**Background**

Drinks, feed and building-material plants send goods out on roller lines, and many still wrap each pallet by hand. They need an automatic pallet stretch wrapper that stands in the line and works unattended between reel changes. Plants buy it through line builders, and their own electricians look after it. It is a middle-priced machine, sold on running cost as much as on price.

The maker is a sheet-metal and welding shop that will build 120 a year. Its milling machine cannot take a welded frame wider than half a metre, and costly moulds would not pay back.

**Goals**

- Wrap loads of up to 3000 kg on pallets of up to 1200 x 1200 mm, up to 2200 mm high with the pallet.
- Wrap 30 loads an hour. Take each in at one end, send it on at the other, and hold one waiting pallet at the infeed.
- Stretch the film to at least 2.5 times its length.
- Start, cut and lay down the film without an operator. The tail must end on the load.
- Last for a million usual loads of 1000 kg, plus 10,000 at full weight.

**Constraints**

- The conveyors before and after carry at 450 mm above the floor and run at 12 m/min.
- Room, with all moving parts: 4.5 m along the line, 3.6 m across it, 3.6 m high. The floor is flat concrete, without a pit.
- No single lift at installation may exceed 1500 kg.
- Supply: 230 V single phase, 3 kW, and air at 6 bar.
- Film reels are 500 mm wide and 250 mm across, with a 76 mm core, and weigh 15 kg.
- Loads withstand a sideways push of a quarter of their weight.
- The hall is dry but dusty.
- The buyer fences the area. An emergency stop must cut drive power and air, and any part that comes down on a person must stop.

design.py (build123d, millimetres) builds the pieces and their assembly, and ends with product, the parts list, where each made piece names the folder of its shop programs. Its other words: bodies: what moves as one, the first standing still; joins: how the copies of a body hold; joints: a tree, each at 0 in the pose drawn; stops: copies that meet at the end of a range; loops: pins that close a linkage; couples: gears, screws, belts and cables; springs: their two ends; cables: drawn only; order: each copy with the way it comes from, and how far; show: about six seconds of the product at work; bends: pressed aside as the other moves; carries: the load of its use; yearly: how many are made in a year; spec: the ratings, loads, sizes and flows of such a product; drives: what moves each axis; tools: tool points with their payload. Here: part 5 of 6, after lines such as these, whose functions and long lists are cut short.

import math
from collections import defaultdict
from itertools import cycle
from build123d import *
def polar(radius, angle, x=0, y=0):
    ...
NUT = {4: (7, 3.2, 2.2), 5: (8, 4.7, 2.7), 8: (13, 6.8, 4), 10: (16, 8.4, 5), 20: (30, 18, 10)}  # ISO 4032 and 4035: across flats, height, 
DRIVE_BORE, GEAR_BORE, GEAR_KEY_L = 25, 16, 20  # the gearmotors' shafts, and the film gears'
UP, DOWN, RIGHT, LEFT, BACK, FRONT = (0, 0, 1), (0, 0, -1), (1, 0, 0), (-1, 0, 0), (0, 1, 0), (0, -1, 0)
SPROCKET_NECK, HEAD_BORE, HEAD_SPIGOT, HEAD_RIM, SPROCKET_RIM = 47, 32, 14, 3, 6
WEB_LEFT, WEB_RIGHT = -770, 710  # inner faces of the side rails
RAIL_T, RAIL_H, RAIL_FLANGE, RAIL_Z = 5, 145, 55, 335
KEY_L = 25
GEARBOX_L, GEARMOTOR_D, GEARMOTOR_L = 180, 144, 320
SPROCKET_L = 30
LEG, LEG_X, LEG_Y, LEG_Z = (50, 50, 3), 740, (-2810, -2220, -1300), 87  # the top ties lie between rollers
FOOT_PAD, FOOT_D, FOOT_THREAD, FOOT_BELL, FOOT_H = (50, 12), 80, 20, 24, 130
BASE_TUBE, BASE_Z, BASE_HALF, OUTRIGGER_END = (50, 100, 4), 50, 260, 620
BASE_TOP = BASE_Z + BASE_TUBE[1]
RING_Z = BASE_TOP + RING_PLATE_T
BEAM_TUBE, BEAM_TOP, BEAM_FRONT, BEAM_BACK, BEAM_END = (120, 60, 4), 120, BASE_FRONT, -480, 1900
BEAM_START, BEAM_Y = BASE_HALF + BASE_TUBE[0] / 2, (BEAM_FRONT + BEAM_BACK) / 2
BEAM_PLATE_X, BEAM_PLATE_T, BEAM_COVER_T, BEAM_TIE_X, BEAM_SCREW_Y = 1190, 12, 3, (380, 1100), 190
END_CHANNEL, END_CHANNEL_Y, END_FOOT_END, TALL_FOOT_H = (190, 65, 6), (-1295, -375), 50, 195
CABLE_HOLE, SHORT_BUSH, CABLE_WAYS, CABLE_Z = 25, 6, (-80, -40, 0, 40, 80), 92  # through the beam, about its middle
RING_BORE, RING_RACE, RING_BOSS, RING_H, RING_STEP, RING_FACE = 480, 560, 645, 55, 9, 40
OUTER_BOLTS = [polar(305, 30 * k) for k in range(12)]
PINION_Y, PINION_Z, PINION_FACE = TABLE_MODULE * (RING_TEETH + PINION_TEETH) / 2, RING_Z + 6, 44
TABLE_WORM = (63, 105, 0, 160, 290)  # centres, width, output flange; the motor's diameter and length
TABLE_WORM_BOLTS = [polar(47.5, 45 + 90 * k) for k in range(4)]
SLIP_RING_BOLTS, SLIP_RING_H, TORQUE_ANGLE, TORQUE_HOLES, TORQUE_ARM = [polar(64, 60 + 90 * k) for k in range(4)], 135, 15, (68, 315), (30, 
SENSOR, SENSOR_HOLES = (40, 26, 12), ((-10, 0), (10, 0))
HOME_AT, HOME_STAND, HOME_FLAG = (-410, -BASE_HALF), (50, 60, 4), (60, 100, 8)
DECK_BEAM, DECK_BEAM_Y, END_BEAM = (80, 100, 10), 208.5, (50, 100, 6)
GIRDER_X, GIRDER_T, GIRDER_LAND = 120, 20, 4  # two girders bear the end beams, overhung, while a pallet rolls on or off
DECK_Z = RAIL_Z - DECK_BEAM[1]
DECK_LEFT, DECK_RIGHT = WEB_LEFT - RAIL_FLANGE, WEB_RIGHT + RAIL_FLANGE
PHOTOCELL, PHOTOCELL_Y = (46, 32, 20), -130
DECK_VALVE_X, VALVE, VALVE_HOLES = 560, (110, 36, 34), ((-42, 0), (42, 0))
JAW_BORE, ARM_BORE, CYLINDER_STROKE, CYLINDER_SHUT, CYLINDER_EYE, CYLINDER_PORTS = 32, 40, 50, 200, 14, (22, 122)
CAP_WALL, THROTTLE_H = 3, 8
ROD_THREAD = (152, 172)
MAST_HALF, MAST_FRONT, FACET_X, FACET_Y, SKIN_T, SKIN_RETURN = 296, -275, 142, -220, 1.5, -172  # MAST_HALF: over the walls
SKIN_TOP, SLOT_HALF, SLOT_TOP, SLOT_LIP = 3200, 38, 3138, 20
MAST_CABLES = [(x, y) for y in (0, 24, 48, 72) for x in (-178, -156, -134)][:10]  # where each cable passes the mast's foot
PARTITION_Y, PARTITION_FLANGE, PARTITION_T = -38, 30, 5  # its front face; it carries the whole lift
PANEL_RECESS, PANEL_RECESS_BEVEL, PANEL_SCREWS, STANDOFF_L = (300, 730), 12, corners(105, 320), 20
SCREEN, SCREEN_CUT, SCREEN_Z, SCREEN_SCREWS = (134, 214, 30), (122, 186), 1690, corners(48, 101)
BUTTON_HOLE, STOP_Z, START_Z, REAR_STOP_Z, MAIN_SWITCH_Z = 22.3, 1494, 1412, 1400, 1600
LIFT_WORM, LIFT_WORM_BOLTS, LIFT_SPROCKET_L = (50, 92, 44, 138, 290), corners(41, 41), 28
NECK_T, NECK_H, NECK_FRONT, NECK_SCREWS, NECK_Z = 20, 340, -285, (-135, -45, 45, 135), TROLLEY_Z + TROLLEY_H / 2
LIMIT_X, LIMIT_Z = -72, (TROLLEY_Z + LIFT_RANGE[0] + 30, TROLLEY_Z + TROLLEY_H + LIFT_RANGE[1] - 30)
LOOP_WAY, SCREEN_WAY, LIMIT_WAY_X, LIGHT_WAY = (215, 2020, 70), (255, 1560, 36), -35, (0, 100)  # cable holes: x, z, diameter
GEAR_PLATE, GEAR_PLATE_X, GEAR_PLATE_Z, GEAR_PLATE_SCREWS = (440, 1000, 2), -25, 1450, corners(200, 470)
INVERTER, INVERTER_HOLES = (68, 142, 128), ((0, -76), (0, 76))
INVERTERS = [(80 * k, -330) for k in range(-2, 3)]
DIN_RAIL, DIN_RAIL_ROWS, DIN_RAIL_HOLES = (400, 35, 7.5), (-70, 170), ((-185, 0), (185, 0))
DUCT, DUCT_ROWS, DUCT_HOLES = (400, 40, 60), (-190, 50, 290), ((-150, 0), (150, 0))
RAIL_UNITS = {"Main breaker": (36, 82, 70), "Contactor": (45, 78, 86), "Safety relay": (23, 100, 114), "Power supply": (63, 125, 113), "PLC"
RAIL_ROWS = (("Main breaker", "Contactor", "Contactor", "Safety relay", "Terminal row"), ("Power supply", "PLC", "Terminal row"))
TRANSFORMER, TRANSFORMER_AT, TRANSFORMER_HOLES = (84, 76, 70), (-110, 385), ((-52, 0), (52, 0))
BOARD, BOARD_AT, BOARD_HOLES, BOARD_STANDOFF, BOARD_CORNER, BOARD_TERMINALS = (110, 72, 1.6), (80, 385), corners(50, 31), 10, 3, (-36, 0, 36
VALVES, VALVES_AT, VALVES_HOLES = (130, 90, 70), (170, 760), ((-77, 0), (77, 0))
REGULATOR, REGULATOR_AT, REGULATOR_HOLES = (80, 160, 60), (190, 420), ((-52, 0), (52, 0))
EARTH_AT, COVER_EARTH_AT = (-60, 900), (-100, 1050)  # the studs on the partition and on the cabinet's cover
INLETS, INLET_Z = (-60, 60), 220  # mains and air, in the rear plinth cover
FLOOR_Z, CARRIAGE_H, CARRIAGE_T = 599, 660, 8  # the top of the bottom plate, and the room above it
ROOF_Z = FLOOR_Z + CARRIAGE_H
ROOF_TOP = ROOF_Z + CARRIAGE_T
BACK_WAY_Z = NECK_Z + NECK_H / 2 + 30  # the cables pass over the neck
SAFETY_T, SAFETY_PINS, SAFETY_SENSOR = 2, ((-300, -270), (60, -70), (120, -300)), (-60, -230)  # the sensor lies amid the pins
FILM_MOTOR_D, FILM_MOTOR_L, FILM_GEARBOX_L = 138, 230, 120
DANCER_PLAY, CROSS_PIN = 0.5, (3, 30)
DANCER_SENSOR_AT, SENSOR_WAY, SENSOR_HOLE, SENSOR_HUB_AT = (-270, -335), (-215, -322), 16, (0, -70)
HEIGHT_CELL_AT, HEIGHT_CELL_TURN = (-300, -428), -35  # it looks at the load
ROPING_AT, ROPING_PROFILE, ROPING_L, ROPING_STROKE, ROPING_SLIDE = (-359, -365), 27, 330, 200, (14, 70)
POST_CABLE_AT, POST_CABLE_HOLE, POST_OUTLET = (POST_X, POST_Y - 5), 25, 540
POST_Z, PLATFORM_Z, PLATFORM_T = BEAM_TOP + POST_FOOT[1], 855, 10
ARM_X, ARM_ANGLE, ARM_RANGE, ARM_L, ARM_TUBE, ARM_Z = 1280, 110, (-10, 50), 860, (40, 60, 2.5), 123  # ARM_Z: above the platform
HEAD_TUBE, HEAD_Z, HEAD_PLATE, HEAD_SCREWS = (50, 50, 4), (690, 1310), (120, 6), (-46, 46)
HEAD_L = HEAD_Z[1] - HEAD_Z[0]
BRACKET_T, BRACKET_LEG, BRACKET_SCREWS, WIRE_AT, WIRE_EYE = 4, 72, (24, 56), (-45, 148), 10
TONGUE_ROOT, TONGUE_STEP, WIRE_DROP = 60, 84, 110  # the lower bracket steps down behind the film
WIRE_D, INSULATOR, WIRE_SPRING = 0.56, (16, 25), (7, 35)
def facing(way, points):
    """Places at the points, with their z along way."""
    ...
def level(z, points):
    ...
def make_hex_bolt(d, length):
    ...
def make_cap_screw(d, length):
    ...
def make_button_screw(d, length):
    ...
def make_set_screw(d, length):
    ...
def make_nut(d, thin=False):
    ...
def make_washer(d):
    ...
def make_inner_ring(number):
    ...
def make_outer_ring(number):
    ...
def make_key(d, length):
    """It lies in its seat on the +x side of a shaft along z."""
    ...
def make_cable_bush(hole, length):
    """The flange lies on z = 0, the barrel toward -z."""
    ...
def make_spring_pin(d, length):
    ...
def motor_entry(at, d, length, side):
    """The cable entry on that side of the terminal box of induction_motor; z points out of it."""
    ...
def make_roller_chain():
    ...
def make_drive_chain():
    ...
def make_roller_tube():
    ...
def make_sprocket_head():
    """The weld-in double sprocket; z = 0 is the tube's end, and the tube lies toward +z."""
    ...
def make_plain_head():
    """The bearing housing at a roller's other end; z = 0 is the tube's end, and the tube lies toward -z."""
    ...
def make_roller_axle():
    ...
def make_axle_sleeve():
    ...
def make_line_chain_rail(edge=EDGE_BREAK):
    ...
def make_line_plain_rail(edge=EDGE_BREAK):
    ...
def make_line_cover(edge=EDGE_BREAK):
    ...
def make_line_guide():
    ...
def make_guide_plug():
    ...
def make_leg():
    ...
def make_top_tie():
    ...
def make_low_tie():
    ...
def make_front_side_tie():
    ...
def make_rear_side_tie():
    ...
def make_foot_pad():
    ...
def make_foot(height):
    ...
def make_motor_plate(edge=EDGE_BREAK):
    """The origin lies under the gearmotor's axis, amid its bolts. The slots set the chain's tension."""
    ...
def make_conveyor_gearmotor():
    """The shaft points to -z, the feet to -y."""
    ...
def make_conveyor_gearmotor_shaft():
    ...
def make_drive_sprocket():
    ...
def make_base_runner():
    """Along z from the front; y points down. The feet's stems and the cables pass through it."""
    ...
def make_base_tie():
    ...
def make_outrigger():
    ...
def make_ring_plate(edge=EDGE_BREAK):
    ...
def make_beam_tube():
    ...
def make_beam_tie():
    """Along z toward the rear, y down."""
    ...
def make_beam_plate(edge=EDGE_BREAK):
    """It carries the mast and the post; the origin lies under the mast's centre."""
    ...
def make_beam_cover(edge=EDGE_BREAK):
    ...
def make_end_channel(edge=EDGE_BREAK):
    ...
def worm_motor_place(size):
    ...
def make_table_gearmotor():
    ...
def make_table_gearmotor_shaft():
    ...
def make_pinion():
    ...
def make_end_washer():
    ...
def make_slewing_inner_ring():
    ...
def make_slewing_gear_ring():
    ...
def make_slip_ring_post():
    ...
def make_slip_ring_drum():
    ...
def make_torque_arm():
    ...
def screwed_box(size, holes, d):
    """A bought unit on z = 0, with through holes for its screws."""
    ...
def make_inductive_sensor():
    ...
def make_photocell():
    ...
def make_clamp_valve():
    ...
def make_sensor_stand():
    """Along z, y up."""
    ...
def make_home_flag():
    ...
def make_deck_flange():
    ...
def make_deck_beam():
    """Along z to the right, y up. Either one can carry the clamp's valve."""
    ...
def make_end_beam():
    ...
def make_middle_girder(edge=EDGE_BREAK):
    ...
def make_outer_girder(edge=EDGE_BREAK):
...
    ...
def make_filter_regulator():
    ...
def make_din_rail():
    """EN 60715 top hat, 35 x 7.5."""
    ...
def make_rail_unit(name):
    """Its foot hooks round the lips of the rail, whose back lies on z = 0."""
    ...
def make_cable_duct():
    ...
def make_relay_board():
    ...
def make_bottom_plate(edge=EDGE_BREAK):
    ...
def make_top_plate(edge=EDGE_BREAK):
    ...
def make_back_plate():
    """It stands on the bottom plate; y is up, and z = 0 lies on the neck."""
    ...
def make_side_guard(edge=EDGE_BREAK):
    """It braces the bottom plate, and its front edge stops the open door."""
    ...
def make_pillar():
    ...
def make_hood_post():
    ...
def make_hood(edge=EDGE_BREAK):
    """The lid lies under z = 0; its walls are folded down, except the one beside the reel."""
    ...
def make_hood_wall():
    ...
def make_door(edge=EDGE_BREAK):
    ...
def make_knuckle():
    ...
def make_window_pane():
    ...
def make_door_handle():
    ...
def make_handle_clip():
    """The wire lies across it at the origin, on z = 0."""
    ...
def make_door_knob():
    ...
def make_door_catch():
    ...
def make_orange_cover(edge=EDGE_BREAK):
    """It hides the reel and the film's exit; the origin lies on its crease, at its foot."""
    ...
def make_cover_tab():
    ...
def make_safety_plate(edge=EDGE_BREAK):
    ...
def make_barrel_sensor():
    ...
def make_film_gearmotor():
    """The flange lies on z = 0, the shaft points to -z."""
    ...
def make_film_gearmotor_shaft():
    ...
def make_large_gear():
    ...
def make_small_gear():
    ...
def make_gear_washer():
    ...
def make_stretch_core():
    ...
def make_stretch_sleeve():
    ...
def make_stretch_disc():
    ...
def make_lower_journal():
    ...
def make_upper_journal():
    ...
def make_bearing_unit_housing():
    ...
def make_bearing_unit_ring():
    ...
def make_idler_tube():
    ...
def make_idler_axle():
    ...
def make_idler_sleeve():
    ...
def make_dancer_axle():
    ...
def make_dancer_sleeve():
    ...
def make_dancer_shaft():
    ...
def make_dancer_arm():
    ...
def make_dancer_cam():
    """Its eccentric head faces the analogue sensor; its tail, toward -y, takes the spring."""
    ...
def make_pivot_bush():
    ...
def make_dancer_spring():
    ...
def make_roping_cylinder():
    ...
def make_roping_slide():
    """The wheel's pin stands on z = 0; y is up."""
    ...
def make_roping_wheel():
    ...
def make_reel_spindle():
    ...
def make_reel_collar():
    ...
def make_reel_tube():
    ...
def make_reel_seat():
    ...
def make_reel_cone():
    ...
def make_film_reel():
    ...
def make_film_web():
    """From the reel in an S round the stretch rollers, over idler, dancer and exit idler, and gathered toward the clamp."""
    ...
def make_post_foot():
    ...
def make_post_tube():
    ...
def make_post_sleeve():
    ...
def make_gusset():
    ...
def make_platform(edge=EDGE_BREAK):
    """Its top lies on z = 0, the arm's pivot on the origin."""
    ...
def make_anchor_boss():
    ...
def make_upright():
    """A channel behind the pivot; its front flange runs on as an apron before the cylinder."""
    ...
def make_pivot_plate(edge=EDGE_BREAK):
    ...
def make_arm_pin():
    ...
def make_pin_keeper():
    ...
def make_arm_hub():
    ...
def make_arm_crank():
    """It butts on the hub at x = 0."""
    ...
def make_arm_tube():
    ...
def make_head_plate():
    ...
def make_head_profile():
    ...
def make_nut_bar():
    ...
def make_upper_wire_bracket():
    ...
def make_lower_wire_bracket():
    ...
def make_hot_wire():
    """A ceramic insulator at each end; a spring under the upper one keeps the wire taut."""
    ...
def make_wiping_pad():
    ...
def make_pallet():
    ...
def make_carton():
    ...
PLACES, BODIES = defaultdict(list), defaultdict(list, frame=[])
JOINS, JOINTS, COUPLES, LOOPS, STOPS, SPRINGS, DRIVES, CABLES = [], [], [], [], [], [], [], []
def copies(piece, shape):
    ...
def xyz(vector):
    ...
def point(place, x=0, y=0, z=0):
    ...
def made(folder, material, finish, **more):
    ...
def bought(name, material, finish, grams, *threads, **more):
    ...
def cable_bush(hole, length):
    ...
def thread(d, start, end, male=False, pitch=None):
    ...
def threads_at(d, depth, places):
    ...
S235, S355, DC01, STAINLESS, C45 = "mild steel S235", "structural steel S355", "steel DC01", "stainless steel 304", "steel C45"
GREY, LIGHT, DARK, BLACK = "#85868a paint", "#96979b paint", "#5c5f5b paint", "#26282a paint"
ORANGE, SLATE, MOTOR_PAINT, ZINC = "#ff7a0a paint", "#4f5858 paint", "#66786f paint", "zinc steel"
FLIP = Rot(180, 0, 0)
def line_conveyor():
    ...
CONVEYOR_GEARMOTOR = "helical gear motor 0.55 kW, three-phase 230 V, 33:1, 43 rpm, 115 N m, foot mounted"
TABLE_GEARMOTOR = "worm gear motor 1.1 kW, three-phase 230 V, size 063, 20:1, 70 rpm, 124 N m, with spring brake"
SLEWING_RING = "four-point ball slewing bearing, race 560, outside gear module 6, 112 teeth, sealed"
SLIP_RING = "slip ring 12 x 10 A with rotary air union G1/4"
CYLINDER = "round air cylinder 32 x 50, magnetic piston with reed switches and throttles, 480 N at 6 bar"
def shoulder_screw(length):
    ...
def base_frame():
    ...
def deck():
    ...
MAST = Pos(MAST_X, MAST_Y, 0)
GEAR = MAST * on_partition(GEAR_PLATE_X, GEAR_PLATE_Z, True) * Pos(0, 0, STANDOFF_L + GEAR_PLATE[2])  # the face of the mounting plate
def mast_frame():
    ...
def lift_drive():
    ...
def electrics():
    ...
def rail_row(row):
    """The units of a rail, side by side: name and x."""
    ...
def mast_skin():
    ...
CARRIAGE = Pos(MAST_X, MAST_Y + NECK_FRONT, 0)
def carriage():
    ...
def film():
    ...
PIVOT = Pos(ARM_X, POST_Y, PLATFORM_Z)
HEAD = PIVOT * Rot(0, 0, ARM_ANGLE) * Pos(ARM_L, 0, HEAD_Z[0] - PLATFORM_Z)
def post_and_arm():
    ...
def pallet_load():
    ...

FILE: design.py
# ---------------------------------------------------------------- Cables and air tubes

POWER, CONTROL, SIGNAL, AIR, AIR_MAIN, CABLE_BEND = 10, 6, 4, 6, 8, 3.3  # diameters; the bend's radius in diameters
TUBE, EARTH = "blue plastic", "#8fbf2a plastic"
DUCT_LANES = cycle([(y, depth) for depth in (19, 24, 29) for y in (-6, -2, 2, 6)])
MAST_LANES = iter(MAST_CABLES)
LOOP_LANES = iter([(x, y) for x in (-8, 8) for y in (-150, -170)])


def cable(d, *runs, finish="black rubber"):
    """Each run is a body and the corners of the way on it; between two runs the cable hangs free."""
    through = []
    for body, run in runs:
        spots = [Vector(p) for p in run]
        legs = [b - a for a, b in zip(spots, spots[1:])]
        stations = [(spots[0], legs[0])]
        room = [leg.length * (0.95 if k in (0, len(legs) - 1) else 0.49) for k, leg in enumerate(legs)]
        for k, (corner, before, after) in enumerate(zip(spots[1:], legs, legs[1:])):
            cut = min(1 + CABLE_BEND * d * math.tan(math.radians(before.get_angle(after) / 2)), room[k], room[k + 1])
            stations += [(corner - before.normalized() * cut, before), (corner + after.normalized() * cut, after)]
        through += [[body, xyz(p), xyz(heading.normalized())] for p, heading in [*stations, (spots[-1], legs[-1])]]
    CABLES.append({"d": d, "finish": finish, "through": through})


def seen_from(frame, *spots):
    return [point(frame, *spot) for spot in spots]


def into(place, run=45):
    """The last leg of a way, into a socket that faces along z."""
    return seen_from(place, (0, 0, run), (0, 0, 0))


def terminal(piece, x, side, row=0):
    """A terminal on the top or bottom of a unit on the mounting plate: x, y and the duct that it faces."""
    if piece in RAIL_UNITS:
        y = DIN_RAIL_ROWS[row] + side * RAIL_UNITS[piece][1] / 2
    else:
        y = {"Inverter": INVERTERS[0][1] + INVERTER[1] / 2, "Transformer": TRANSFORMER_AT[1] - TRANSFORMER[1] / 2, "Board": BOARD_AT[1] - BOARD[1] / 2 + 4}[piece]
    return x, y, min(DUCT_ROWS, key=lambda duct: abs(duct - y))


def in_duct(end, lane, side=0):
    """From a terminal into its duct and, with a side, out of that end of it."""
    (x, y, duct), (by, depth) = end, lane
    depth = BOARD_STANDOFF + 7 if y > DUCT_ROWS[-1] else depth
    return seen_from(GEAR, (x, y, depth), (x, duct + by, depth), *[(side * (DUCT[0] / 2 + 30 + by), duct + by, depth)] * abs(side))


def cabinet_wiring():
    breaker, safety, supply = (lambda side: terminal("Main breaker", -120, side)), (lambda side: terminal("Safety relay", 0, side)), (lambda x, side: terminal("Power supply", x, side, 1))
    contactor, plc = (lambda k, side: terminal("Contactor", (-80, -40)[k], side)), (lambda x, side: terminal("PLC", x, side, 1))
    row, board = (lambda k, x, side: terminal("Terminal row", x, side, k)), (lambda k: terminal("Board", BOARD_AT[0] + BOARD_TERMINALS[k], -1))
    inverters = [terminal("Inverter", x, 1) for x, _ in INVERTERS]
    pairs = [(breaker(-1), contactor(0, -1)), (contactor(0, 1), contactor(1, 1)), (contactor(1, -1), row(0, 40, -1)), (breaker(1), supply(-160, -1))]
    pairs += [(row(0, 120, -1), inverter) for inverter in inverters] + [(plc(-80, -1), inverters[0]), *zip(inverters, inverters[1:])]
    pairs += [(safety(1), contactor(0, 1)), (safety(-1), contactor(1, -1)), (safety(1), row(1, 80, -1)), (supply(-120, -1), row(1, 120, -1)), (supply(-120, 1), plc(-80, 1))]
    pairs += [(plc(0, -1), row(1, 160, -1)), (plc(-40, 1), board(1)), (supply(-160, 1), board(0)), (board(2), row(1, 160, 1)), (board(1), row(1, 120, 1))]
    pairs += [(row(0, 80, 1), terminal("Transformer", -120, -1)), (terminal("Transformer", -80, -1), row(1, 80, 1))]
    for a, b in pairs:
        lane, side = next(DUCT_LANES), -(a[2] != b[2])
        cable(SIGNAL, ("frame", in_duct(a, lane, side) + in_duct(b, lane, side)[::-1]), finish="blue plastic")


def from_terminals(side, top=False):
    """The start of a field cable: from the upper terminal row to the left or right side of the cabinet."""
    return in_duct(terminal("Terminal row", 120 - 40 * side, 1 if top else -1, 1), next(DUCT_LANES), -side)


def from_inverter(k):
    return seen_from(GEAR * Pos(*INVERTERS[k]), (0, -INVERTER[1] / 2, 60), (0, -INVERTER[1] / 2 - 90, 60))


def from_valves(k):
    return into(MAST * on_partition(*VALVES_AT, True) * Pos(22 * (k - 2), -20, VALVES[2]), 70 + 12 * k)[::-1]


def down_to(run, z):
    return [*run, (*run[-1][:2], z)]


def under_beam(run):
    """On down through the mast's foot."""
    x, y = next(MAST_LANES)
    above = run[-1][2] > 900
    return down_to(run, 890 if above else 640) + seen_from(MAST, (x, y, 740) if above else (-150, 170, 500), (x, y, 330), (x, y, CABLE_Z))


def along_beam(run, k, end, by=0):
    y = BEAM_Y + CABLE_WAYS[k] + by
    return under_beam(run) + [(BEAM_PLATE_X + 60, y, CABLE_Z), (end, y, CABLE_Z)]


def base_cables():
    x, low = LEG_X - LEG[0] / 2 - POWER, POWER / 2 + 1
    entry = motor_entry(PLACES["Conveyor gearmotor"][1] * Pos(0, 0, GEARBOX_L), GEARMOTOR_D, GEARMOTOR_L, FRONT)
    line = [(x, BEAM_FRONT + 200, low), (x, BEAM_FRONT - 30, low), (x, BEAM_FRONT - 240, 60), (x, LEG_Y[1] - 60, 100), (x - 10, LEG_Y[1] - 200, 140), (400, -2530, low), (-200, -2530, low), (-270, -2640, 110)]
    cable(POWER, ("frame", along_beam(from_inverter(4), 0, x) + line + into(entry, 60)))
    x = HOME_AT[0] + SENSOR[0] / 2
    cable(SIGNAL, ("frame", along_beam(from_terminals(-1), 1, -BEAM_START - 15) + [(-BEAM_START - 15, HOME_AT[1] - 70, CABLE_Z), (-BEAM_START - 15, HOME_AT[1] - 70, 170), (x + 40, HOME_AT[1], 170), (x + 40, HOME_AT[1], 216), (x, HOME_AT[1], 216)]))
    for d, start, k, lane, by, finish in ((POWER, from_inverter(2), 2, -40, -4, "black rubber"), (CONTROL, from_terminals(-1), 2, -40, 5, "black rubber"), (AIR_MAIN, from_valves(4), 3, 0, 0, TUBE)):
        x, y = by * 1.5, 9 * (lane == 0)
        cable(d, ("frame", along_beam(start, k, lane + by, by) + [(lane + by, -140, CABLE_Z), (x, y, CABLE_Z), (x, y, RING_Z + SLIP_RING_H - 10)]), finish=finish)
    entry = motor_entry(PLACES["Table gearmotor"][0] * worm_motor_place(TABLE_WORM), *TABLE_WORM[3:], LEFT)
    cable(POWER, ("frame", along_beam(from_inverter(3), 4, 80) + [(80, BASE_HALF + 55, CABLE_Z), (150, BASE_HALF + 140, CABLE_Z)] + into(entry, 95)))


def barrel(k):
    """The place and the bore of the front jaw's, the rear jaw's and the arm's cylinder."""
    return (PLACES["Air cylinder"] + PLACES["Arm air cylinder"])[k], (JAW_BORE, JAW_BORE, ARM_BORE)[k]


def air_ports(k):
    place, bore = barrel(k)
    return [place * Pos(x, 0, bore / 2 + CAP_WALL + THROTTLE_H) for x in CYLINDER_PORTS]


def reed_switch(k):
    place, bore = barrel(k)
    return place * Pos(sum(CYLINDER_PORTS) / 2, 0, bore / 2 + 0.8)


def table_cables():
    on, valve, mid = "turntable", PLACES["Clamp valve"][0], DECK_Z + DECK_BEAM[1] / 2
    drum = lambda side, y, z: [(side * x, y, mid + z) for x in (math.sqrt(50 ** 2 - y ** 2), GIRDER_X + 50)]  # out through a girder's bush
    entry = motor_entry(PLACES["Conveyor gearmotor"][0] * Pos(0, 0, GEARBOX_L), GEARMOTOR_D, GEARMOTOR_L, LEFT)
    x, over = point(entry)[0], RAIL_Z + POWER
    cable(POWER, (on, drum(-1, 0, 0) + [(x, 0, mid), (x, -120, over), (x, -290, over)] + into(entry, 110)))
    for d, y, finish in ((AIR_MAIN, -8, TUBE), (SIGNAL, 8, "black rubber")):
        cable(d, (on, drum(1, -7, -y / 2) + into(valve * facing(LEFT, [(-VALVE[0] / 2, y, VALVE[2] / 2)])[0], 80)), finish=finish)
    for k, port in enumerate(air_ports(0) + air_ports(1)):
        socket, lane = valve * Pos(16 * k - 24, 0, VALVE[2]), DECK_RIGHT + 25 + 10 * k
        (_, y, z), bend = point(socket, z=80 - 12 * k), point(port, z=40)
        cable(AIR, (on, into(socket, 80 - 12 * k)[::-1] + [(lane, y, z + 10)]  + [(lane, bend[1], z + 30)]), (f"{('front', 'rear')[k // 2]} jaw barrel", into(port, 20)), finish=TUBE)
    for k, name in enumerate(("front", "rear")):
        y = 20 + 15 * k
        cable(SIGNAL, (on, drum(1, 4 + 5 * k, 3) + [(DECK_RIGHT + 70, y, 300), (DECK_RIGHT + 70, point(reed_switch(k))[1], 330)]), (f"{name} jaw barrel", into(reed_switch(k), 20)))
    x, y, z = point(PLACES["Photocell"][0], 0, PHOTOCELL[1] / 2, PHOTOCELL[2] / 2)
    cable(SIGNAL, (on, drum(1, 0, -5) + [(WEB_RIGHT - 15, 0, 300), (WEB_RIGHT - 15, 0, z), (x, 0, z), (x, y, z)]))


def mast_cables():
    rear, (gland, air) = -MAST_FRONT, INLETS
    switch = lambda x: seen_from(MAST, (x, rear - 110, MAIN_SWITCH_Z), (x, rear - 40, MAIN_SWITCH_Z))
    cable(POWER, ("frame", seen_from(MAST, (gland, rear + 500, 6), (gland, rear + 220, 6), (gland, rear + 110, INLET_Z), (gland, rear - 80, INLET_Z), (gland, rear - 80, MAIN_SWITCH_Z - 150)) + switch(-5)))
    cable(POWER, ("frame", switch(5)[::-1] + into(GEAR * Pos(rail_row(RAIL_ROWS[0])[0][1], DIN_RAIL_ROWS[0] + 15, RAIL_UNITS["Main breaker"][2]), 70)))
    cable(SIGNAL, ("frame", into(GEAR * Pos(5, DIN_RAIL_ROWS[0] + 20, RAIL_UNITS["Safety relay"][2]), 40)[::-1] + seen_from(MAST, (0, rear - 80, REAR_STOP_Z), (0, rear - 40, REAR_STOP_Z))))
    entry = motor_entry(PLACES["Lift gearmotor"][0] * worm_motor_place(LIFT_WORM), *LIFT_WORM[3:], FRONT)
    cable(POWER, ("frame", from_inverter(1) + seen_from(MAST, (40, 170, 800)) + into(entry, 70)))
    stud, lug = MAST * on_partition(*EARTH_AT, True), (COVER_EARTH_AT[0], rear - SKIN_T - 2.5, COVER_EARTH_AT[1] - NUT[5][0] / 2)
    cable(SIGNAL, ("frame", down_to(in_duct(terminal("Terminal row", 160, -1), next(DUCT_LANES), 1), EARTH_AT[1]) + seen_from(stud, (60, 0, 2.5), (NUT[5][0] / 2, 0, 2.5))), finish=EARTH)
    cable(SIGNAL, ("frame", seen_from(stud, (0, -NUT[5][0] / 2, 2.5), (0, -70, 2.5), (0, -140, 150)) + seen_from(MAST, (lug[0], lug[1] - 20, lug[2] - 150), (*lug[:2], lug[2] - 50), lug)), finish=EARTH)
    behind = PARTITION_Y + 14
    for z in LIMIT_Z:
        run = down_to(from_terminals(-1, z > GEAR_PLATE_Z), z + (120 if z < GEAR_PLATE_Z else -120))
        cable(SIGNAL, ("frame", run + seen_from(MAST, (-150, behind, z + 40), (LIMIT_WAY_X, behind + 5, z), (LIMIT_WAY_X, PARTITION_Y - 8, z), (LIMIT_X + SENSOR[1] / 2, PARTITION_Y - 8, z))))
    cable(SIGNAL, ("frame", down_to(from_terminals(-1, True), 2700) + seen_from(MAST, (*LIGHT_WAY, 3050), (*LIGHT_WAY, SKIN_TOP + 16), (0, rear - 70, SKIN_TOP + 6), (0, rear - 38, SKIN_TOP + 6))))
    x, z, _ = SCREEN_WAY
    for k, (piece, depth) in enumerate((("Touch screen", SCREEN[2]), ("Stop button", 40), ("Start button", 40))):
        socket = PLACES[piece][0] * Pos(0, 0, -depth) * FLIP
        cable(SIGNAL, ("frame", from_terminals(1) + seen_from(MAST, (x, 30, z + 8 - 8 * k), (x, -100, z + 8 - 8 * k), (x, -110, point(socket)[2])) + into(socket, 25)))
    valves, regulator = PLACES["Valve island"][0], PLACES["Filter regulator"][0]
    side = lambda unit, size, way: unit * facing((way, 0, 0), [(way * size[0] / 2, 0, size[2] / 2)])[0]
    cable(AIR_MAIN, ("frame", seen_from(MAST, (air, rear - 40, INLET_Z), (air, rear - 110, INLET_Z), (100, 80, 330)) + into(side(regulator, REGULATOR, 1), 50)), finish=TUBE)
    cable(AIR_MAIN, ("frame", into(side(regulator, REGULATOR, -1), 45)[::-1] + into(side(valves, VALVES, -1), 42)), finish=TUBE)
    cable(CONTROL, ("frame", down_to(from_terminals(1), 920) + into(valves * facing(BACK, [(-30, VALVES[1] / 2, 35)])[0])))
    cable(SIGNAL, ("frame", down_to(from_terminals(1), 900) + seen_from(MAST, (260, 50, 830), (260, 50, 560)) + into(regulator * facing(BACK, [(-30, 25, 30)])[0], 50)))


def to_carriage(d, start, end, finish="black rubber"):
    """Through the partition, in a hanging loop to the trolley, and over the neck into the carriage."""
    (x, y), (wx, wz, _) = next(LOOP_LANES), LOOP_WAY
    by = (y + 160) * 0.8
    fixed = start + seen_from(MAST, (wx + x, 60, wz + by), (wx + x, y, wz + by), (wx + x, y, wz - 120))
    moving = seen_from(MAST, (90 - x, y, NECK_Z), (90 - x, y, BACK_WAY_Z + by), (-x, y, BACK_WAY_Z + by), (-x, NECK_FRONT - 30, BACK_WAY_Z + by))
    cable(d, ("frame", fixed), ("lift", moving + end), finish=finish)


def carriage_cables():
    on, hub, low = "lift", PLACES["Sensor hub"][0], FLOOR_Z + 5
    socket = lambda k: into(hub * Pos(12 * k - 30, 0, VALVE[2]), 40 + 6 * k)
    here = lambda *spots: seen_from(CARRIAGE, *spots)
    entry = motor_entry(PLACES["Film gearmotor"][0] * Pos(0, 0, FILM_GEARBOX_L), FILM_MOTOR_D, FILM_MOTOR_L, DOWN)
    to_carriage(POWER, from_inverter(0) + seen_from(MAST, (250, 80, 960), (250, 80, 1900)), into(entry, 100))
    to_carriage(CONTROL, down_to(from_terminals(1, True), 1900), here((45, -30, 1150), (45, -30, 760)) + socket(5))
    for k in range(2):
        cylinder_side = (ROPING_AT[0] + ROPING_PROFILE / 2, ROPING_AT[1] - 8 + 8 * k, low + 4)
        start = from_valves(k) + seen_from(MAST, (265 + 10 * k, 110, 850), (265 + 10 * k, 110, 1900))
        to_carriage(AIR, start, here((-62 - 8 * k, -30, 1150), (-62 - 8 * k, -30, low), (-205 - 8 * k, -290, low), (-210 - 8 * k, -392 + 8 * k, low), (-300, cylinder_side[1] - 12, low), cylinder_side), TUBE)
    cell = level(ROOF_TOP + 10, [polar(PHOTOCELL[0] / 2 + run, HEIGHT_CELL_TURN, *HEIGHT_CELL_AT) for run in (0, 30)]) + [(SENSOR_WAY[0] + 6, HEIGHT_CELL_AT[1], ROOF_TOP + 20)]
    for k, start in enumerate(([(DANCER_SENSOR_AT[0] + SENSOR[0] / 2, DANCER_SENSOR_AT[1], ROOF_TOP + 10)], cell)):
        by = 6 * k - 3
        over = here(*start, (SENSOR_WAY[0] + by, SENSOR_WAY[1], ROOF_TOP + 20), (SENSOR_WAY[0] + by, SENSOR_WAY[1], ROOF_Z - 20))
        cable(SIGNAL, (on, over + here((-130, -295 + by, ROOF_Z - 20), (-80 + by, -190, ROOF_Z - 20), (-80 + by, -190, 720)) + socket(k)))
    cable(SIGNAL, (on, here((*SAFETY_SENSOR, FLOOR_Z + 40), (*SAFETY_SENSOR, FLOOR_Z + 65), (-60, -150, FLOOR_Z + 70)) + socket(2)))
    cable(SIGNAL, (on, into(PLACES["Door catch"][0] * facing(BACK, [(0, SENSOR[1] / 2, 6)])[0])[::-1] + here((-105, -240, low), (-30, -150, low + 60)) + socket(3)))
    cable(SIGNAL, (on, here((ROPING_AT[0] + ROPING_PROFILE / 2, ROPING_AT[1], FLOOR_Z + 35), (-300, -375, FLOOR_Z + 35), (-222, -370, FLOOR_Z + 35), (-205, -290, FLOOR_Z + 35), (-50, -140, FLOOR_Z + 45)) + socket(4)))


def up_the_post(start, k):
    """Under the beam plate, up the post and out at its back."""
    x, y = polar(6, 45 + 90 * k)
    leaning = PLACES["Post tube"][0]
    way_up = [(POST_CABLE_AT[0] + x, POST_CABLE_AT[1] + y, z) for z in (CABLE_Z - 10, POST_Z + 40)]
    return under_beam(start) + way_up + seen_from(leaning, (x, y - 8, POST_OUTLET + y), (x, 110 + 3 * y, POST_OUTLET + y))


def arm_cables():
    behind_post = lambda x, y: seen_from(PIVOT, (x, y, -90), (x, y, 30))
    for k, port in enumerate(air_ports(2)):
        cable(AIR, ("frame", up_the_post(from_valves(2 + k), k) + behind_post(-20 - 12 * k, 185 - 40 * k)), ("arm barrel", seen_from(port, (0, 40, 28), (0, 0, 28), (0, 0, 0))), finish=TUBE)
    cable(SIGNAL, ("frame", up_the_post(from_terminals(-1), 2) + behind_post(-32, 165)), ("arm barrel", seen_from(reed_switch(2), (0, 40, 20), (0, 0, 20), (0, 0, 0))))
    swung, under = PIVOT * Rot(0, 0, ARM_ANGLE), ARM_Z - ARM_TUBE[1] / 2 - CONTROL / 2 - 0.5
    height = PLATFORM_Z + under - HEAD_Z[0]
    fork = seen_from(HEAD, (-140, 0, height), (-70, 36, height))
    cable(CONTROL, ("frame", up_the_post(from_terminals(-1, True), 3) + behind_post(-15, 150)), ("arm", seen_from(swung, (260, -10, under), (400, 0, under)) + fork))
    (x, y), step, low, high = WIRE_AT, TONGUE_STEP + SIGNAL, 10 - WIRE_DROP, HEAD_L - 10
    for run in ([(-28, 30, 10), (x, step, 10), (x, step, low)], [(-28, 30, high), (x, y - 30, high)]):  # its two cores part at the head
        cable(SIGNAL, ("arm", fork[1:] + seen_from(HEAD, (-28, 30, height), *run, (x, y - INSULATOR[0] / 2, run[-1][2]))))


ORDER = base_frame() + deck() + mast_frame() + lift_drive() + electrics() + mast_skin() + carriage() + post_and_arm() + line_conveyor() + film() + pallet_load()
for lay in (cabinet_wiring, base_cables, table_cables, mast_cables, carriage_cables, arm_cables):
    lay()

if __name__ == "__main__":
    assembly = Compound(children=[
        *copies("Base runner", make_base_runner()),  # Base runner
        *copies("Base tie", make_base_tie()),  # Base tie
        *copies("Outrigger", make_outrigger()),  # Outrigger
        *copies("Ring plate", make_ring_plate()),  # Ring plate
        *copies("Beam tube", make_beam_tube()),  # Beam tube
        *copies("Beam tie", make_beam_tie()),  # Beam tie
        *copies("Beam plate", make_beam_plate()),  # Beam plate
        *copies("End channel", make_end_channel()),  # End channel
        *copies("Foot pad", make_foot_pad()),  # Foot pad
        *copies("Sensor stand", make_sensor_stand()),  # Sensor stand
        *copies("Foot", make_foot(FOOT_H)),  # Foot
        *copies("Thin nut M20", make_nut(20, thin=True)),  # Thin nut M20
        *copies("Tall foot", make_foot(TALL_FOOT_H)),  # Tall foot
        *copies("Cable bush 25x50", make_cable_bush(25, 50)),  # Cable bush 25x50
        *copies("Cable bush 25x6", make_cable_bush(25, 6)),  # Cable bush 25x6
        *copies("Beam cover", make_beam_cover()),  # Beam cover
        *copies("Button screw M6x10", make_button_screw(6, 10)),  # Button screw M6x10
        *copies("Inductive sensor", make_inductive_sensor()),  # Inductive sensor
        *copies("Button screw M4x16", make_button_screw(4, 16)),  # Button screw M4x16
        *copies("Table gearmotor", make_table_gearmotor()),  # Table gearmotor
        *copies("Table gearmotor shaft", make_table_gearmotor_shaft()),  # Table gearmotor shaft
        *copies("Key 8x36", make_key(DRIVE_BORE, 36)),  # Key 8x36
        *copies("Button screw M8x25", make_button_screw(8, 25)),  # Button screw M8x25
        *copies("Pinion", make_pinion()),  # Pinion
        *copies("End washer", make_end_washer()),  # End washer
        *copies("Hex bolt M8x16", make_hex_bolt(8, 16)),  # Hex bolt M8x16
        *copies("Slewing inner ring", make_slewing_inner_ring()),  # Slewing inner ring
        *copies("Slewing gear ring", make_slewing_gear_ring()),  # Slewing gear ring

        *copies("Cap screw M12x60", make_cap_screw(12, 60)),  # Cap screw M12x60
        *copies("Slip ring post", make_slip_ring_post()),  # Slip ring post
        *copies("Slip ring drum", make_slip_ring_drum()),  # Slip ring drum
        *copies("Cap screw M6x20", make_cap_screw(6, 20)),  # Cap screw M6x20
        *copies("Deck flange", make_deck_flange()),  # Deck flange
        *copies("Deck beam", make_deck_beam()),  # Deck beam
        *copies("End beam", make_end_beam()),  # End beam
        *copies("Middle girder", make_middle_girder()),  # Middle girder
        *copies("Outer girder", make_outer_girder()),  # Outer girder
        *copies("Cable bush 36x20", make_cable_bush(36, 20)),  # Cable bush 36x20
        *copies("Deck chain rail", make_deck_chain_rail()),  # Deck chain rail
        *copies("Deck plain rail", make_deck_plain_rail()),  # Deck plain rail
        *copies("Motor plate", make_motor_plate()),  # Motor plate
        *copies("Home flag", make_home_flag()),  # Home flag
        *copies("Deck guide", make_deck_guide()),  # Deck guide
        *copies("Guide plug", make_guide_plug()),  # Guide plug
        *copies("Outer cheek", make_outer_cheek()),  # Outer cheek
        *copies("Inner cheek", make_inner_cheek()),  # Inner cheek
        *copies("Conveyor gearmotor", make_conveyor_gearmotor()),  # Conveyor gearmotor
        *copies("Conveyor gearmotor shaft", make_conveyor_gearmotor_shaft()),  # Conveyor gearmotor shaft
        *copies("Key 8x25", make_key(DRIVE_BORE, KEY_L)),  # Key 8x25
        *copies("Drive sprocket", make_drive_sprocket()),  # Drive sprocket
        *copies("Set screw M6x8", make_set_screw(6, 8)),  # Set screw M6x8
        *copies("Hex bolt M8x35", make_hex_bolt(8, 35)),  # Hex bolt M8x35
        *copies("Washer M8", make_washer(8)),  # Washer M8
        *copies("Nut M8", make_nut(8)),  # Nut M8
        *copies("Clamp valve", make_clamp_valve()),  # Clamp valve
        *copies("Cap screw M4x40", make_cap_screw(4, 40)),  # Cap screw M4x40
        *copies("Cap screw M12x35", make_cap_screw(12, 35)),  # Cap screw M12x35
        *copies("Torque arm", make_torque_arm()),  # Torque arm
        *copies("Button screw M6x16", make_button_screw(6, 16)),  # Button screw M6x16
        *copies("End roller left tube", make_end_roller_left_tube()),  # End roller left tube
        *copies("End roller right tube", make_end_roller_right_tube()),  # End roller right tube
        *copies("Middle sprocket", make_middle_sprocket()),  # Middle sprocket
        *copies("Sprocket head", make_sprocket_head()),  # Sprocket head
        *copies("Plain head", make_plain_head()),  # Plain head
        *copies("Roller axle", make_roller_axle()),  # Roller axle
        *copies("Bearing 6004 inner ring", make_inner_ring(6004)),  # Bearing 6004 inner ring
        *copies("Bearing 6004 outer ring", make_outer_ring(6004)),  # Bearing 6004 outer ring
        *copies("Axle sleeve", make_axle_sleeve()),  # Axle sleeve
        *copies("Roller tube", make_roller_tube()),  # Roller tube
        *copies("Hex bolt M10x25", make_hex_bolt(10, 25)),  # Hex bolt M10x25
        *copies("Long joining left tube", make_long_joining_left_tube()),  # Long joining left tube
        *copies("Long joining right tube", make_long_joining_right_tube()),  # Long joining right tube
        *copies("Long joining axle", make_long_joining_axle()),  # Long joining axle
        *copies("Short joining left tube", make_short_joining_left_tube()),  # Short joining left tube
        *copies("Short joining right tube", make_short_joining_right_tube()),  # Short joining right tube
        *copies("Short joining axle", make_short_joining_axle()),  # Short joining axle
        *copies("Drive chain", make_drive_chain()),  # Drive chain
        *copies("Roller chain", make_roller_chain()),  # Roller chain
        *copies("Photocell", make_photocell()),  # Photocell
        *copies("Cap screw M4x25", make_cap_screw(4, 25)),  # Cap screw M4x25
        *copies("Deck cover", make_deck_cover()),  # Deck cover
        *copies("Clamp plate", make_clamp_plate()),  # Clamp plate
        *copies("Front jaw", make_front_jaw()),  # Front jaw
        *copies("Lever bush", make_lever_bush()),  # Lever bush
        *copies("Jaw rubber", make_jaw_rubber()),  # Jaw rubber
        *copies("Shoulder screw 10x16", make_shoulder_screw(16)),  # Shoulder screw 10x16
        *copies("Air cylinder", make_air_cylinder(JAW_BORE)),  # Air cylinder
        *copies("Piston rod", make_piston_rod(JAW_BORE)),  # Piston rod
        *copies("Rod end", make_rod_end()),  # Rod end
        *copies("Anchor spacer", make_anchor_spacer()),  # Anchor spacer
        *copies("Crank spacer", make_crank_spacer()),  # Crank spacer
        *copies("Shoulder screw 10x35", make_shoulder_screw(35)),  # Shoulder screw 10x35
        *copies("Shoulder screw 10x20", make_shoulder_screw(20)),  # Shoulder screw 10x20
        *copies("Rear jaw", make_rear_jaw()),  # Rear jaw
        *copies("Clamp housing", make_clamp_housing()),  # Clamp housing
        *copies("Front housing end", make_front_housing_end()),  # Front housing end
        *copies("Rear housing end", make_rear_housing_end()),  # Rear housing end
        *copies("Button screw M5x16", make_button_screw(5, 16)),  # Button screw M5x16
        *copies("Button screw M8x20", make_button_screw(8, 20)),  # Button screw M8x20
        *copies("Mast foot", make_mast_foot()),  # Mast foot
        *copies("Mast seal", make_mast_seal()),  # Mast seal
        *copies("Mast top", make_mast_top()),  # Mast top
        *copies("Left mast wall", make_left_mast_wall()),  # Left mast wall
        *copies("Right mast wall", make_right_mast_wall()),  # Right mast wall
        *copies("Partition", make_partition()),  # Partition
        *copies("Lift guide", make_lift_guide()),  # Lift guide
        *copies("Cable bush 70x6", make_cable_bush(70, 6)),  # Cable bush 70x6
        *copies("Cable bush 36x6", make_cable_bush(36, 6)),  # Cable bush 36x6
        *copies("Button screw M5x12", make_button_screw(5, 12)),  # Button screw M5x12
        *copies("Nut M5", make_nut(5)),  # Nut M5
        *copies("Hex bolt M12x25", make_hex_bolt(12, 25)),  # Hex bolt M12x25
        *copies("Trolley", make_trolley()),  # Trolley
        *copies("Neck", make_neck()),  # Neck
        *copies("Limit flag", make_limit_flag()),  # Limit flag
        *copies("Slider shim", make_slider_shim()),  # Slider shim
        *copies("Slider", make_slider()),  # Slider
        *copies("Washer M6", make_washer(6)),  # Washer M6
        *copies("Cap screw M6x40", make_cap_screw(6, 40)),  # Cap screw M6x40
        *copies("Buffer seat", make_buffer_seat()),  # Buffer seat
        *copies("Hex bolt M8x20", make_hex_bolt(8, 20)),  # Hex bolt M8x20
        *copies("Buffer", make_buffer()),  # Buffer
        *copies("Lift gearmotor", make_lift_gearmotor()),  # Lift gearmotor
        *copies("Lift gearmotor shaft", make_lift_gearmotor_shaft()),  # Lift gearmotor shaft
        *copies("Lift sprocket", make_lift_sprocket()),  # Lift sprocket
        *copies("Idler sprocket", make_idler_sprocket()),  # Idler sprocket
        *copies("Idler block", make_idler_block()),  # Idler block
        *copies("Cap screw M8x80", make_cap_screw(8, 80)),  # Cap screw M8x80
        *copies("Idler hub", make_idler_hub()),  # Idler hub
        *copies("Cap screw M12x40", make_cap_screw(12, 40)),  # Cap screw M12x40
        *copies("Chain anchor", make_chain_anchor()),  # Chain anchor
        *copies("Chain keeper", make_chain_keeper()),  # Chain keeper
        *copies("Lift chain", make_lift_chain()),  # Lift chain
        *copies("Cap screw M6x60", make_cap_screw(6, 60)),  # Cap screw M6x60
        *copies("Mounting plate", make_mounting_plate()),  # Mounting plate
        *copies("Inverter", make_inverter()),  # Inverter
        *copies("Button screw M4x8", make_button_screw(4, 8)),  # Button screw M4x8
        *copies("Heater transformer", make_heater_transformer()),  # Heater transformer
        *copies("Cable duct", make_cable_duct()),  # Cable duct
        *copies("DIN rail", make_din_rail()),  # DIN rail
        *copies("Main breaker", make_rail_unit("Main breaker")),  # Main breaker
        *copies("Contactor", make_rail_unit("Contactor")),  # Contactor
        *copies("Safety relay", make_rail_unit("Safety relay")),  # Safety relay
        *copies("Terminal row", make_rail_unit("Terminal row")),  # Terminal row
        *copies("Power supply", make_rail_unit("Power supply")),  # Power supply
        *copies("PLC", make_rail_unit("PLC")),  # PLC
        *copies("Board standoff", make_standoff(3, BOARD_STANDOFF)),  # Board standoff
        *copies("Relay board", make_relay_board()),  # Relay board
        *copies("Button screw M3x6", make_button_screw(3, 6)),  # Button screw M3x6
        *copies("Short standoff", make_standoff(5, STANDOFF_L)),  # Short standoff
        *copies("Button screw M5x8", make_button_screw(5, 8)),  # Button screw M5x8
        *copies("Valve island", make_valve_island()),  # Valve island
        *copies("Filter regulator", make_filter_regulator()),  # Filter regulator
        *copies("Middle right skin", make_middle_right_skin()),  # Middle right skin
        *copies("Touch screen", make_touch_screen()),  # Touch screen
        *copies("Stop button", make_panel_unit(44, 22)),  # Stop button
        *copies("Panel nut", make_panel_nut()),  # Panel nut
        *copies("Lower right skin", make_lower_right_skin()),  # Lower right skin
        *copies("Start button", make_panel_unit(28, 10)),  # Start button
        *copies("Rear plinth cover", make_rear_plinth_cover()),  # Rear plinth cover
        *copies("Cable gland", make_cable_gland()),  # Cable gland
        *copies("Air inlet", make_panel_unit(26, 24)),  # Air inlet
        *copies("Front plinth cover", make_front_plinth_cover()),  # Front plinth cover
        *copies("Left skin", make_left_skin()),  # Left skin
        *copies("Upper left skin", make_upper_left_skin()),  # Upper left skin
        *copies("Upper right skin", make_upper_right_skin()),  # Upper right skin
        *copies("Cabinet cover", make_cabinet_cover()),  # Cabinet cover
        *copies("Filter mat", make_filter_mat()),  # Filter mat
        *copies("Emergency stop", make_panel_unit(40, 30)),  # Emergency stop
        *copies("Main switch", make_panel_unit(48, 26)),  # Main switch
        *copies("Upper rear cover", make_upper_rear_cover()),  # Upper rear cover
        *copies("Side panel", make_side_panel()),  # Side panel
        *copies("Button screw M5x10", make_button_screw(5, 10)),  # Button screw M5x10
        *copies("LED strip", make_led_strip()),  # LED strip
        *copies("Long standoff", make_standoff(5, 2 * STANDOFF_L)),  # Long standoff
        *copies("Light band", make_light_band()),  # Light band
        *copies("Mast cap", make_mast_cap()),  # Mast cap
        *copies("Bottom plate", make_bottom_plate()),  # Bottom plate
        *copies("Back plate", make_back_plate()),  # Back plate
        *copies("Side guard", make_side_guard()),  # Side guard
        *copies("Cap screw M10x30", make_cap_screw(10, 30)),  # Cap screw M10x30
        *copies("Pivot bush", make_pivot_bush()),  # Pivot bush
        *copies("Pillar", make_pillar()),  # Pillar
        *copies("Door catch", make_door_catch()),  # Door catch
        *copies("Barrel sensor", make_barrel_sensor()),  # Barrel sensor
        *copies("Sensor hub", screwed_box(VALVE, VALVE_HOLES, 4)),  # Sensor hub
        *copies("Stretch core", make_stretch_core()),  # Stretch core
        *copies("Stretch sleeve", make_stretch_sleeve()),  # Stretch sleeve
        *copies("Lower journal", make_lower_journal()),  # Lower journal
        *copies("Stretch disc", make_stretch_disc()),  # Stretch disc
        *copies("Upper journal", make_upper_journal()),  # Upper journal
        *copies("Bearing unit housing", make_bearing_unit_housing()),  # Bearing unit housing
        *copies("Bearing unit ring", make_bearing_unit_ring()),  # Bearing unit ring
        *copies("Hex bolt M10x20", make_hex_bolt(10, 20)),  # Hex bolt M10x20
        *copies("Set screw M5x5", make_set_screw(5, 5)),  # Set screw M5x5
        *copies("Idler tube", make_idler_tube()),  # Idler tube
        *copies("Bearing 6001 inner ring", make_inner_ring(6001)),  # Bearing 6001 inner ring
        *copies("Bearing 6001 outer ring", make_outer_ring(6001)),  # Bearing 6001 outer ring
        *copies("Idler axle", make_idler_axle()),  # Idler axle
        *copies("Idler sleeve", make_idler_sleeve()),  # Idler sleeve
        *copies("Dancer axle", make_dancer_axle()),  # Dancer axle
        *copies("Dancer sleeve", make_dancer_sleeve()),  # Dancer sleeve
        *copies("Dancer arm", make_dancer_arm()),  # Dancer arm
        *copies("Dancer shaft", make_dancer_shaft()),  # Dancer shaft
        *copies("Spring pin", make_spring_pin(*CROSS_PIN)),  # Spring pin
        *copies("Set screw M4x8", make_set_screw(4, 8)),  # Set screw M4x8
        *copies("Roping cylinder", make_roping_cylinder()),  # Roping cylinder
        *copies("Roping slide", make_roping_slide()),  # Roping slide
        *copies("Roping wheel", make_roping_wheel()),  # Roping wheel
        *copies("Reel spindle", make_reel_spindle()),  # Reel spindle
        *copies("Reel collar", make_reel_collar()),  # Reel collar
        *copies("Reel tube", make_reel_tube()),  # Reel tube
        *copies("Reel seat", make_reel_seat()),  # Reel seat
        *copies("Reel cone", make_reel_cone()),  # Reel cone
        *copies("Door", make_door()),  # Door
        *copies("Knuckle", make_knuckle()),  # Knuckle
        *copies("Window pane", make_window_pane()),  # Window pane
        *copies("Button screw M4x10", make_button_screw(4, 10)),  # Button screw M4x10
        *copies("Nut M4", make_nut(4)),  # Nut M4
        *copies("Door handle", make_door_handle()),  # Door handle
        *copies("Handle clip", make_handle_clip()),  # Handle clip
        *copies("Door knob", make_door_knob()),  # Door knob
        *copies("Top plate", make_top_plate()),  # Top plate
        *copies("Film gearmotor", make_film_gearmotor()),  # Film gearmotor
        *copies("Film gearmotor shaft", make_film_gearmotor_shaft()),  # Film gearmotor shaft
        *copies("Cable bush 16x8", make_cable_bush(16, 8)),  # Cable bush 16x8
        *copies("Hood post", make_hood_post()),  # Hood post
        *copies("Key 5x20", make_key(GEAR_BORE, GEAR_KEY_L)),  # Key 5x20
        *copies("Small gear", make_small_gear()),  # Small gear
        *copies("Gear washer", make_gear_washer()),  # Gear washer
        *copies("Hex bolt M6x12", make_hex_bolt(6, 12)),  # Hex bolt M6x12
        *copies("Large gear", make_large_gear()),  # Large gear
        *copies("Cap screw M6x8", make_cap_screw(6, 8)),  # Cap screw M6x8
        *copies("Dancer cam", make_dancer_cam()),  # Dancer cam
        *copies("Cap screw M5x30", make_cap_screw(5, 30)),  # Cap screw M5x30
        *copies("Cap screw M5x40", make_cap_screw(5, 40)),  # Cap screw M5x40
        *copies("Dancer spring", make_dancer_spring()),  # Dancer spring
        *copies("Dancer sensor", make_inductive_sensor()),  # Dancer sensor
        *copies("Hood", make_hood()),  # Hood
        *copies("Hood wall", make_hood_wall()),  # Hood wall
        *copies("Orange cover", make_orange_cover()),  # Orange cover
        *copies("Cover tab", make_cover_tab()),  # Cover tab
        *copies("Safety plate", make_safety_plate()),  # Safety plate
        *copies("Post foot", make_post_foot()),  # Post foot
        *copies("Post tube", make_post_tube()),  # Post tube
        *copies("Post sleeve", make_post_sleeve()),  # Post sleeve
        *copies("Gusset", make_gusset()),  # Gusset
        *copies("Platform", make_platform()),  # Platform
        *copies("Anchor boss", make_anchor_boss()),  # Anchor boss
        *copies("Upright", make_upright()),  # Upright
        *copies("Pivot plate", make_pivot_plate()),  # Pivot plate
        *copies("Arm hub", make_arm_hub()),  # Arm hub
        *copies("Arm crank", make_arm_crank()),  # Arm crank
        *copies("Arm tube", make_arm_tube()),  # Arm tube
        *copies("Head plate", make_head_plate()),  # Head plate
        *copies("Arm pin", make_arm_pin()),  # Arm pin
        *copies("Pin keeper", make_pin_keeper()),  # Pin keeper
        *copies("Button screw M6x12", make_button_screw(6, 12)),  # Button screw M6x12
        *copies("Arm air cylinder", make_air_cylinder(ARM_BORE)),  # Arm air cylinder
        *copies("Arm piston rod", make_piston_rod(ARM_BORE)),  # Arm piston rod
        *copies("Cap screw M8x20", make_cap_screw(8, 20)),  # Cap screw M8x20
        *copies("Head profile", make_head_profile()),  # Head profile
        *copies("Wiping pad", make_wiping_pad()),  # Wiping pad
        *copies("Nut bar", make_nut_bar()),  # Nut bar
        *copies("Upper wire bracket", make_upper_wire_bracket()),  # Upper wire bracket
        *copies("Lower wire bracket", make_lower_wire_bracket()),  # Lower wire bracket
        *copies("Cap screw M6x16", make_cap_screw(6, 16)),  # Cap screw M6x16
        *copies("Hot wire", make_hot_wire()),  # Hot wire
        *copies("Leg", make_leg()),  # Leg
        *copies("Low tie", make_low_tie()),  # Low tie
        *copies("Front side tie", make_front_side_tie()),  # Front side tie
        *copies("Rear side tie", make_rear_side_tie()),  # Rear side tie
        *copies("Top tie", make_top_tie()),  # Top tie
        *copies("Line chain rail", make_line_chain_rail()),  # Line chain rail
        *copies("Line plain rail", make_line_plain_rail()),  # Line plain rail
        *copies("Line guide", make_line_guide()),  # Line guide
        *copies("Line cover", make_line_cover()),  # Line cover
        *copies("Film reel", make_film_reel()),  # Film reel
        *copies("Film web", make_film_web()),  # Film web
        *copies("Pallet", make_pallet()),  # Pallet
        *copies("Grey carton", make_carton()),  # Grey carton
        *copies("Orange carton", make_carton()),  # Orange carton
    ])

UNDER_THE_PALLET = [f"Roller tube-{k}" for k in range(2, 12)]

product = {
    "name": "In-line turntable pallet stretch wrapper",
    "yearly": 120,
    "pieces": {
        "Base runner": made("base_runner", S235, DARK),
        "Base tie": made("base_tie", S235, DARK),
        "Outrigger": made("outrigger", S235, DARK),
        "Ring plate": made("ring_plate", S235, DARK),
        "Beam tube": made("beam_tube", S235, DARK),
        "Beam tie": made("beam_tie", S235, DARK),
        "Beam plate": made("beam_plate", S235, DARK),
        "End channel": made("end_channel", S235, DARK),
        "Foot pad": made("foot_pad", S235, GREY, threads=[thread(FOOT_THREAD, (0, 0, 0), (0, 0, FOOT_PAD[1]))]),
        "Sensor stand": made("sensor_stand", S235, DARK),
        "Foot": bought("levelling foot M20 x 105, steel base 80, 2000 kg", S235, ZINC, 620, thread(20, (0, 0, FOOT_BELL), (0, 0, FOOT_H), True)),
        "Thin nut M20": {"bought": "ISO4035 M20"},
        "Tall foot": bought("levelling foot M20 x 170, steel base 80, 2000 kg", S235, ZINC, 780, thread(20, (0, 0, FOOT_BELL), (0, 0, TALL_FOOT_H), True)),
        "Cable bush 25x50": cable_bush(25, 50),
        "Cable bush 25x6": cable_bush(25, 6),
        "Beam cover": made("beam_cover", S235, DARK),
        "Button screw M6x10": {"bought": "ISO7380 M6x10"},
        "Inductive sensor": bought("inductive proximity sensor, range 8 mm, flat 40 x 26 x 12, 24 V 10 mA, with M8 plug", "PBT-GF30", "yellow plastic", 30),
        "Button screw M4x16": {"bought": "ISO7380 M4x16"},
        "Table gearmotor": bought(TABLE_GEARMOTOR, "aluminium", MOTOR_PAINT, 20500, *threads_at(8, 12, facing(DOWN, level(0, TABLE_WORM_BOLTS)))),
        "Table gearmotor shaft": bought(TABLE_GEARMOTOR, C45, "steel", 350, *threads_at(8, 16, facing(DOWN, [(0, 0, BASE_TOP - PINION_Z - PINION_FACE + 0.5)]))),
        "Key 8x36": bought("parallel key DIN6885 A 8 x 7 x 36", C45, "steel", 15),
        "Button screw M8x25": {"bought": "ISO7380 M8x25"},
        "Pinion": made("pinion", C45, "blackened steel"),
        "End washer": made("end_washer", S235, ZINC),
        "Hex bolt M8x16": {"bought": "ISO4017 M8x16"},
        "Slewing inner ring": bought(SLEWING_RING, "alloy steel 42CrMo4", "steel", 22000),
        "Slewing gear ring": bought(SLEWING_RING, "alloy steel 42CrMo4", "steel", 36000, *threads_at(12, 24, facing(UP, level(RING_H, OUTER_BOLTS)))),
        "Cap screw M12x60": {"bought": "ISO4762 M12x60"},
        "Slip ring post": bought(SLIP_RING, "aluminium", "aluminium", 900),
        "Slip ring drum": bought(SLIP_RING, "aluminium", "black plastic", 1300, *threads_at(6, 12, [Pos(TORQUE_HOLES[0], 0, DECK_Z - RING_Z)])),
        "Cap screw M6x20": {"bought": "ISO4762 M6x20"},
        "Deck flange": made("deck_flange", S235, GREY),
        "Deck beam": made("deck_beam", S355, GREY),
        "End beam": made("end_beam", S235, GREY),
        "Middle girder": made("middle_girder", S235, GREY),
        "Outer girder": made("outer_girder", S235, GREY),
        "Cable bush 36x20": cable_bush(36, 20),
        "Deck chain rail": made("deck_chain_rail", S235, GREY),
        "Deck plain rail": made("deck_plain_rail", S235, GREY),
        "Motor plate": made("motor_plate", S235, GREY),
        "Home flag": made("home_flag", S235, GREY),
        "Deck guide": made("deck_guide", S235, GREY),
        "Guide plug": bought("tube plug 50 x 30", "LDPE", "dark grey plastic", 8),
        "Outer cheek": made("outer_cheek", S235, GREY),
        "Inner cheek": made("inner_cheek", S235, GREY),
        "Conveyor gearmotor": bought(CONVEYOR_GEARMOTOR, "aluminium", MOTOR_PAINT, 14000),
        "Conveyor gearmotor shaft": bought(CONVEYOR_GEARMOTOR, C45, "steel", 600),
        "Key 8x25": bought("parallel key DIN6885 A 8 x 7 x 25", C45, "steel", 10),
        "Drive sprocket": bought("sprocket 10B-1, 13 teeth, bore 25, keyway 8", C45, "blackened steel", 380, *threads_at(6, 8, facing(RIGHT, [(SPROCKET_NECK / 2, 0, SPROCKET_L / 2)]))),
        "Set screw M6x8": {"bought": "ISO4026 M6x8"},
        "Hex bolt M8x35": {"bought": "ISO4017 M8x35"},
        "Washer M8": {"bought": "ISO7089 M8"},
        "Nut M8": {"bought": "ISO4032 M8"},
        "Clamp valve": bought("solenoid valve 5/2, G1/8, 24 V 3 W", "aluminium", "aluminium", 220),
        "Cap screw M4x40": {"bought": "ISO4762 M4x40"},
        "Cap screw M12x35": {"bought": "ISO4762 M12x35"},
        "Torque arm": made("torque_arm", S235, ZINC),
        "Button screw M6x16": {"bought": "ISO7380 M6x16"},
        "End roller left tube": made("end_roller_left_tube", STAINLESS, "stainless steel"),
        "End roller right tube": made("end_roller_right_tube", STAINLESS, "stainless steel"),
        "Middle sprocket": bought("weld-in middle double sprocket for 89 mm rollers, 10B-1, 13 teeth", "structural steel S355", "blackened steel", 1500),
        "Sprocket head": bought("weld-in double sprocket head for 89 mm rollers, 10B-1, 13 teeth, seat for 6004", "structural steel S355", "blackened steel", 950),
        "Plain head": made("plain_head", STAINLESS, "stainless steel"),
        "Roller axle": made("roller_axle", C45, "steel"),
        "Bearing 6004 inner ring": {"bought": "BEARING 6004"},
        "Bearing 6004 outer ring": {"bought": "BEARING 6004"},
        "Axle sleeve": made("axle_sleeve", S235, ZINC),
        "Roller tube": made("roller_tube", STAINLESS, "stainless steel"),
        "Hex bolt M10x25": {"bought": "ISO4017 M10x25"},
        "Long joining left tube": made("long_joining_left_tube", STAINLESS, "stainless steel"),
        "Long joining right tube": made("long_joining_right_tube", STAINLESS, "stainless steel"),
        "Long joining axle": made("long_joining_axle", C45, "steel"),
        "Short joining left tube": made("short_joining_left_tube", STAINLESS, "stainless steel"),
        "Short joining right tube": made("short_joining_right_tube", STAINLESS, "stainless steel"),
        "Short joining axle": made("short_joining_axle", C45, "steel"),
        "Drive chain": bought("roller chain 10B-1, simplex, 40 pitches", "steel", "blackened steel", 600),
        "Roller chain": bought("roller chain 10B-1, simplex, 28 pitches", "steel", "blackened steel", 420),
        "Photocell": bought("photoelectric sensor 24 V 25 mA, range 2 m, with M8 plug", "ABS", "light grey plastic", 40),
        "Cap screw M4x25": {"bought": "ISO4762 M4x25"},
        "Deck cover": made("deck_cover", DC01, LIGHT),
        "Clamp plate": made("clamp_plate", S235, ZINC),
        "Front jaw": made("front_jaw", STAINLESS, "stainless steel"),
        "Lever bush": bought("oil-filled bronze collar bush, bore 10, seat 16, 16 long", "sintered bronze", "bronze", 17),
        "Jaw rubber": made("jaw_rubber", "rubber NBR", "black rubber"),
        "Shoulder screw 10x16": shoulder_screw(16),
        "Air cylinder": bought(CYLINDER, "stainless steel 304 and aluminium", "aluminium", 330),
        "Piston rod": bought(CYLINDER, "stainless steel", "chrome", 170, thread(10, (ROD_THREAD[0], 0, 0), (ROD_THREAD[1], 0, 0), True, 1.25)),
        "Rod end": bought("female rod end M10 x 1.25, bore 10", "steel", ZINC, 75, thread(10, (ROD_THREAD[0] - CYLINDER_SHUT, 0, 0), (ROD_THREAD[0] - CYLINDER_SHUT + 24, 0, 0), pitch=1.25)),
        "Anchor spacer": made("anchor_spacer", S235, ZINC),
        "Crank spacer": made("crank_spacer", S235, ZINC),
        "Shoulder screw 10x35": shoulder_screw(35),
        "Shoulder screw 10x20": shoulder_screw(20),
        "Rear jaw": made("rear_jaw", STAINLESS, "stainless steel"),
        "Clamp housing": made("clamp_housing", DC01, SLATE),
        "Front housing end": made("front_housing_end", S235, SLATE),
        "Rear housing end": made("rear_housing_end", S235, SLATE),
        "Button screw M5x16": {"bought": "ISO7380 M5x16"},
        "Button screw M8x20": {"bought": "ISO7380 M8x20"},
        "Mast foot": made("mast_foot", S235, BLACK),
        "Mast seal": made("mast_seal", "rubber EPDM", "black rubber"),
        "Mast top": made("mast_top", S235, BLACK),
        "Left mast wall": made("left_mast_wall", S235, GREY),
        "Right mast wall": made("right_mast_wall", S235, GREY),
        "Partition": made("partition", S235, BLACK),
        "Lift guide": made("lift_guide", S235, BLACK),
        "Cable bush 70x6": cable_bush(70, 6),
        "Cable bush 36x6": cable_bush(36, 6),
        "Button screw M5x12": {"bought": "ISO7380 M5x12"},
        "Nut M5": {"bought": "ISO4032 M5"},
        "Hex bolt M12x25": {"bought": "ISO4017 M12x25"},
        "Trolley": made("trolley", S235, BLACK),
        "Neck": made("neck", S235, BLACK),
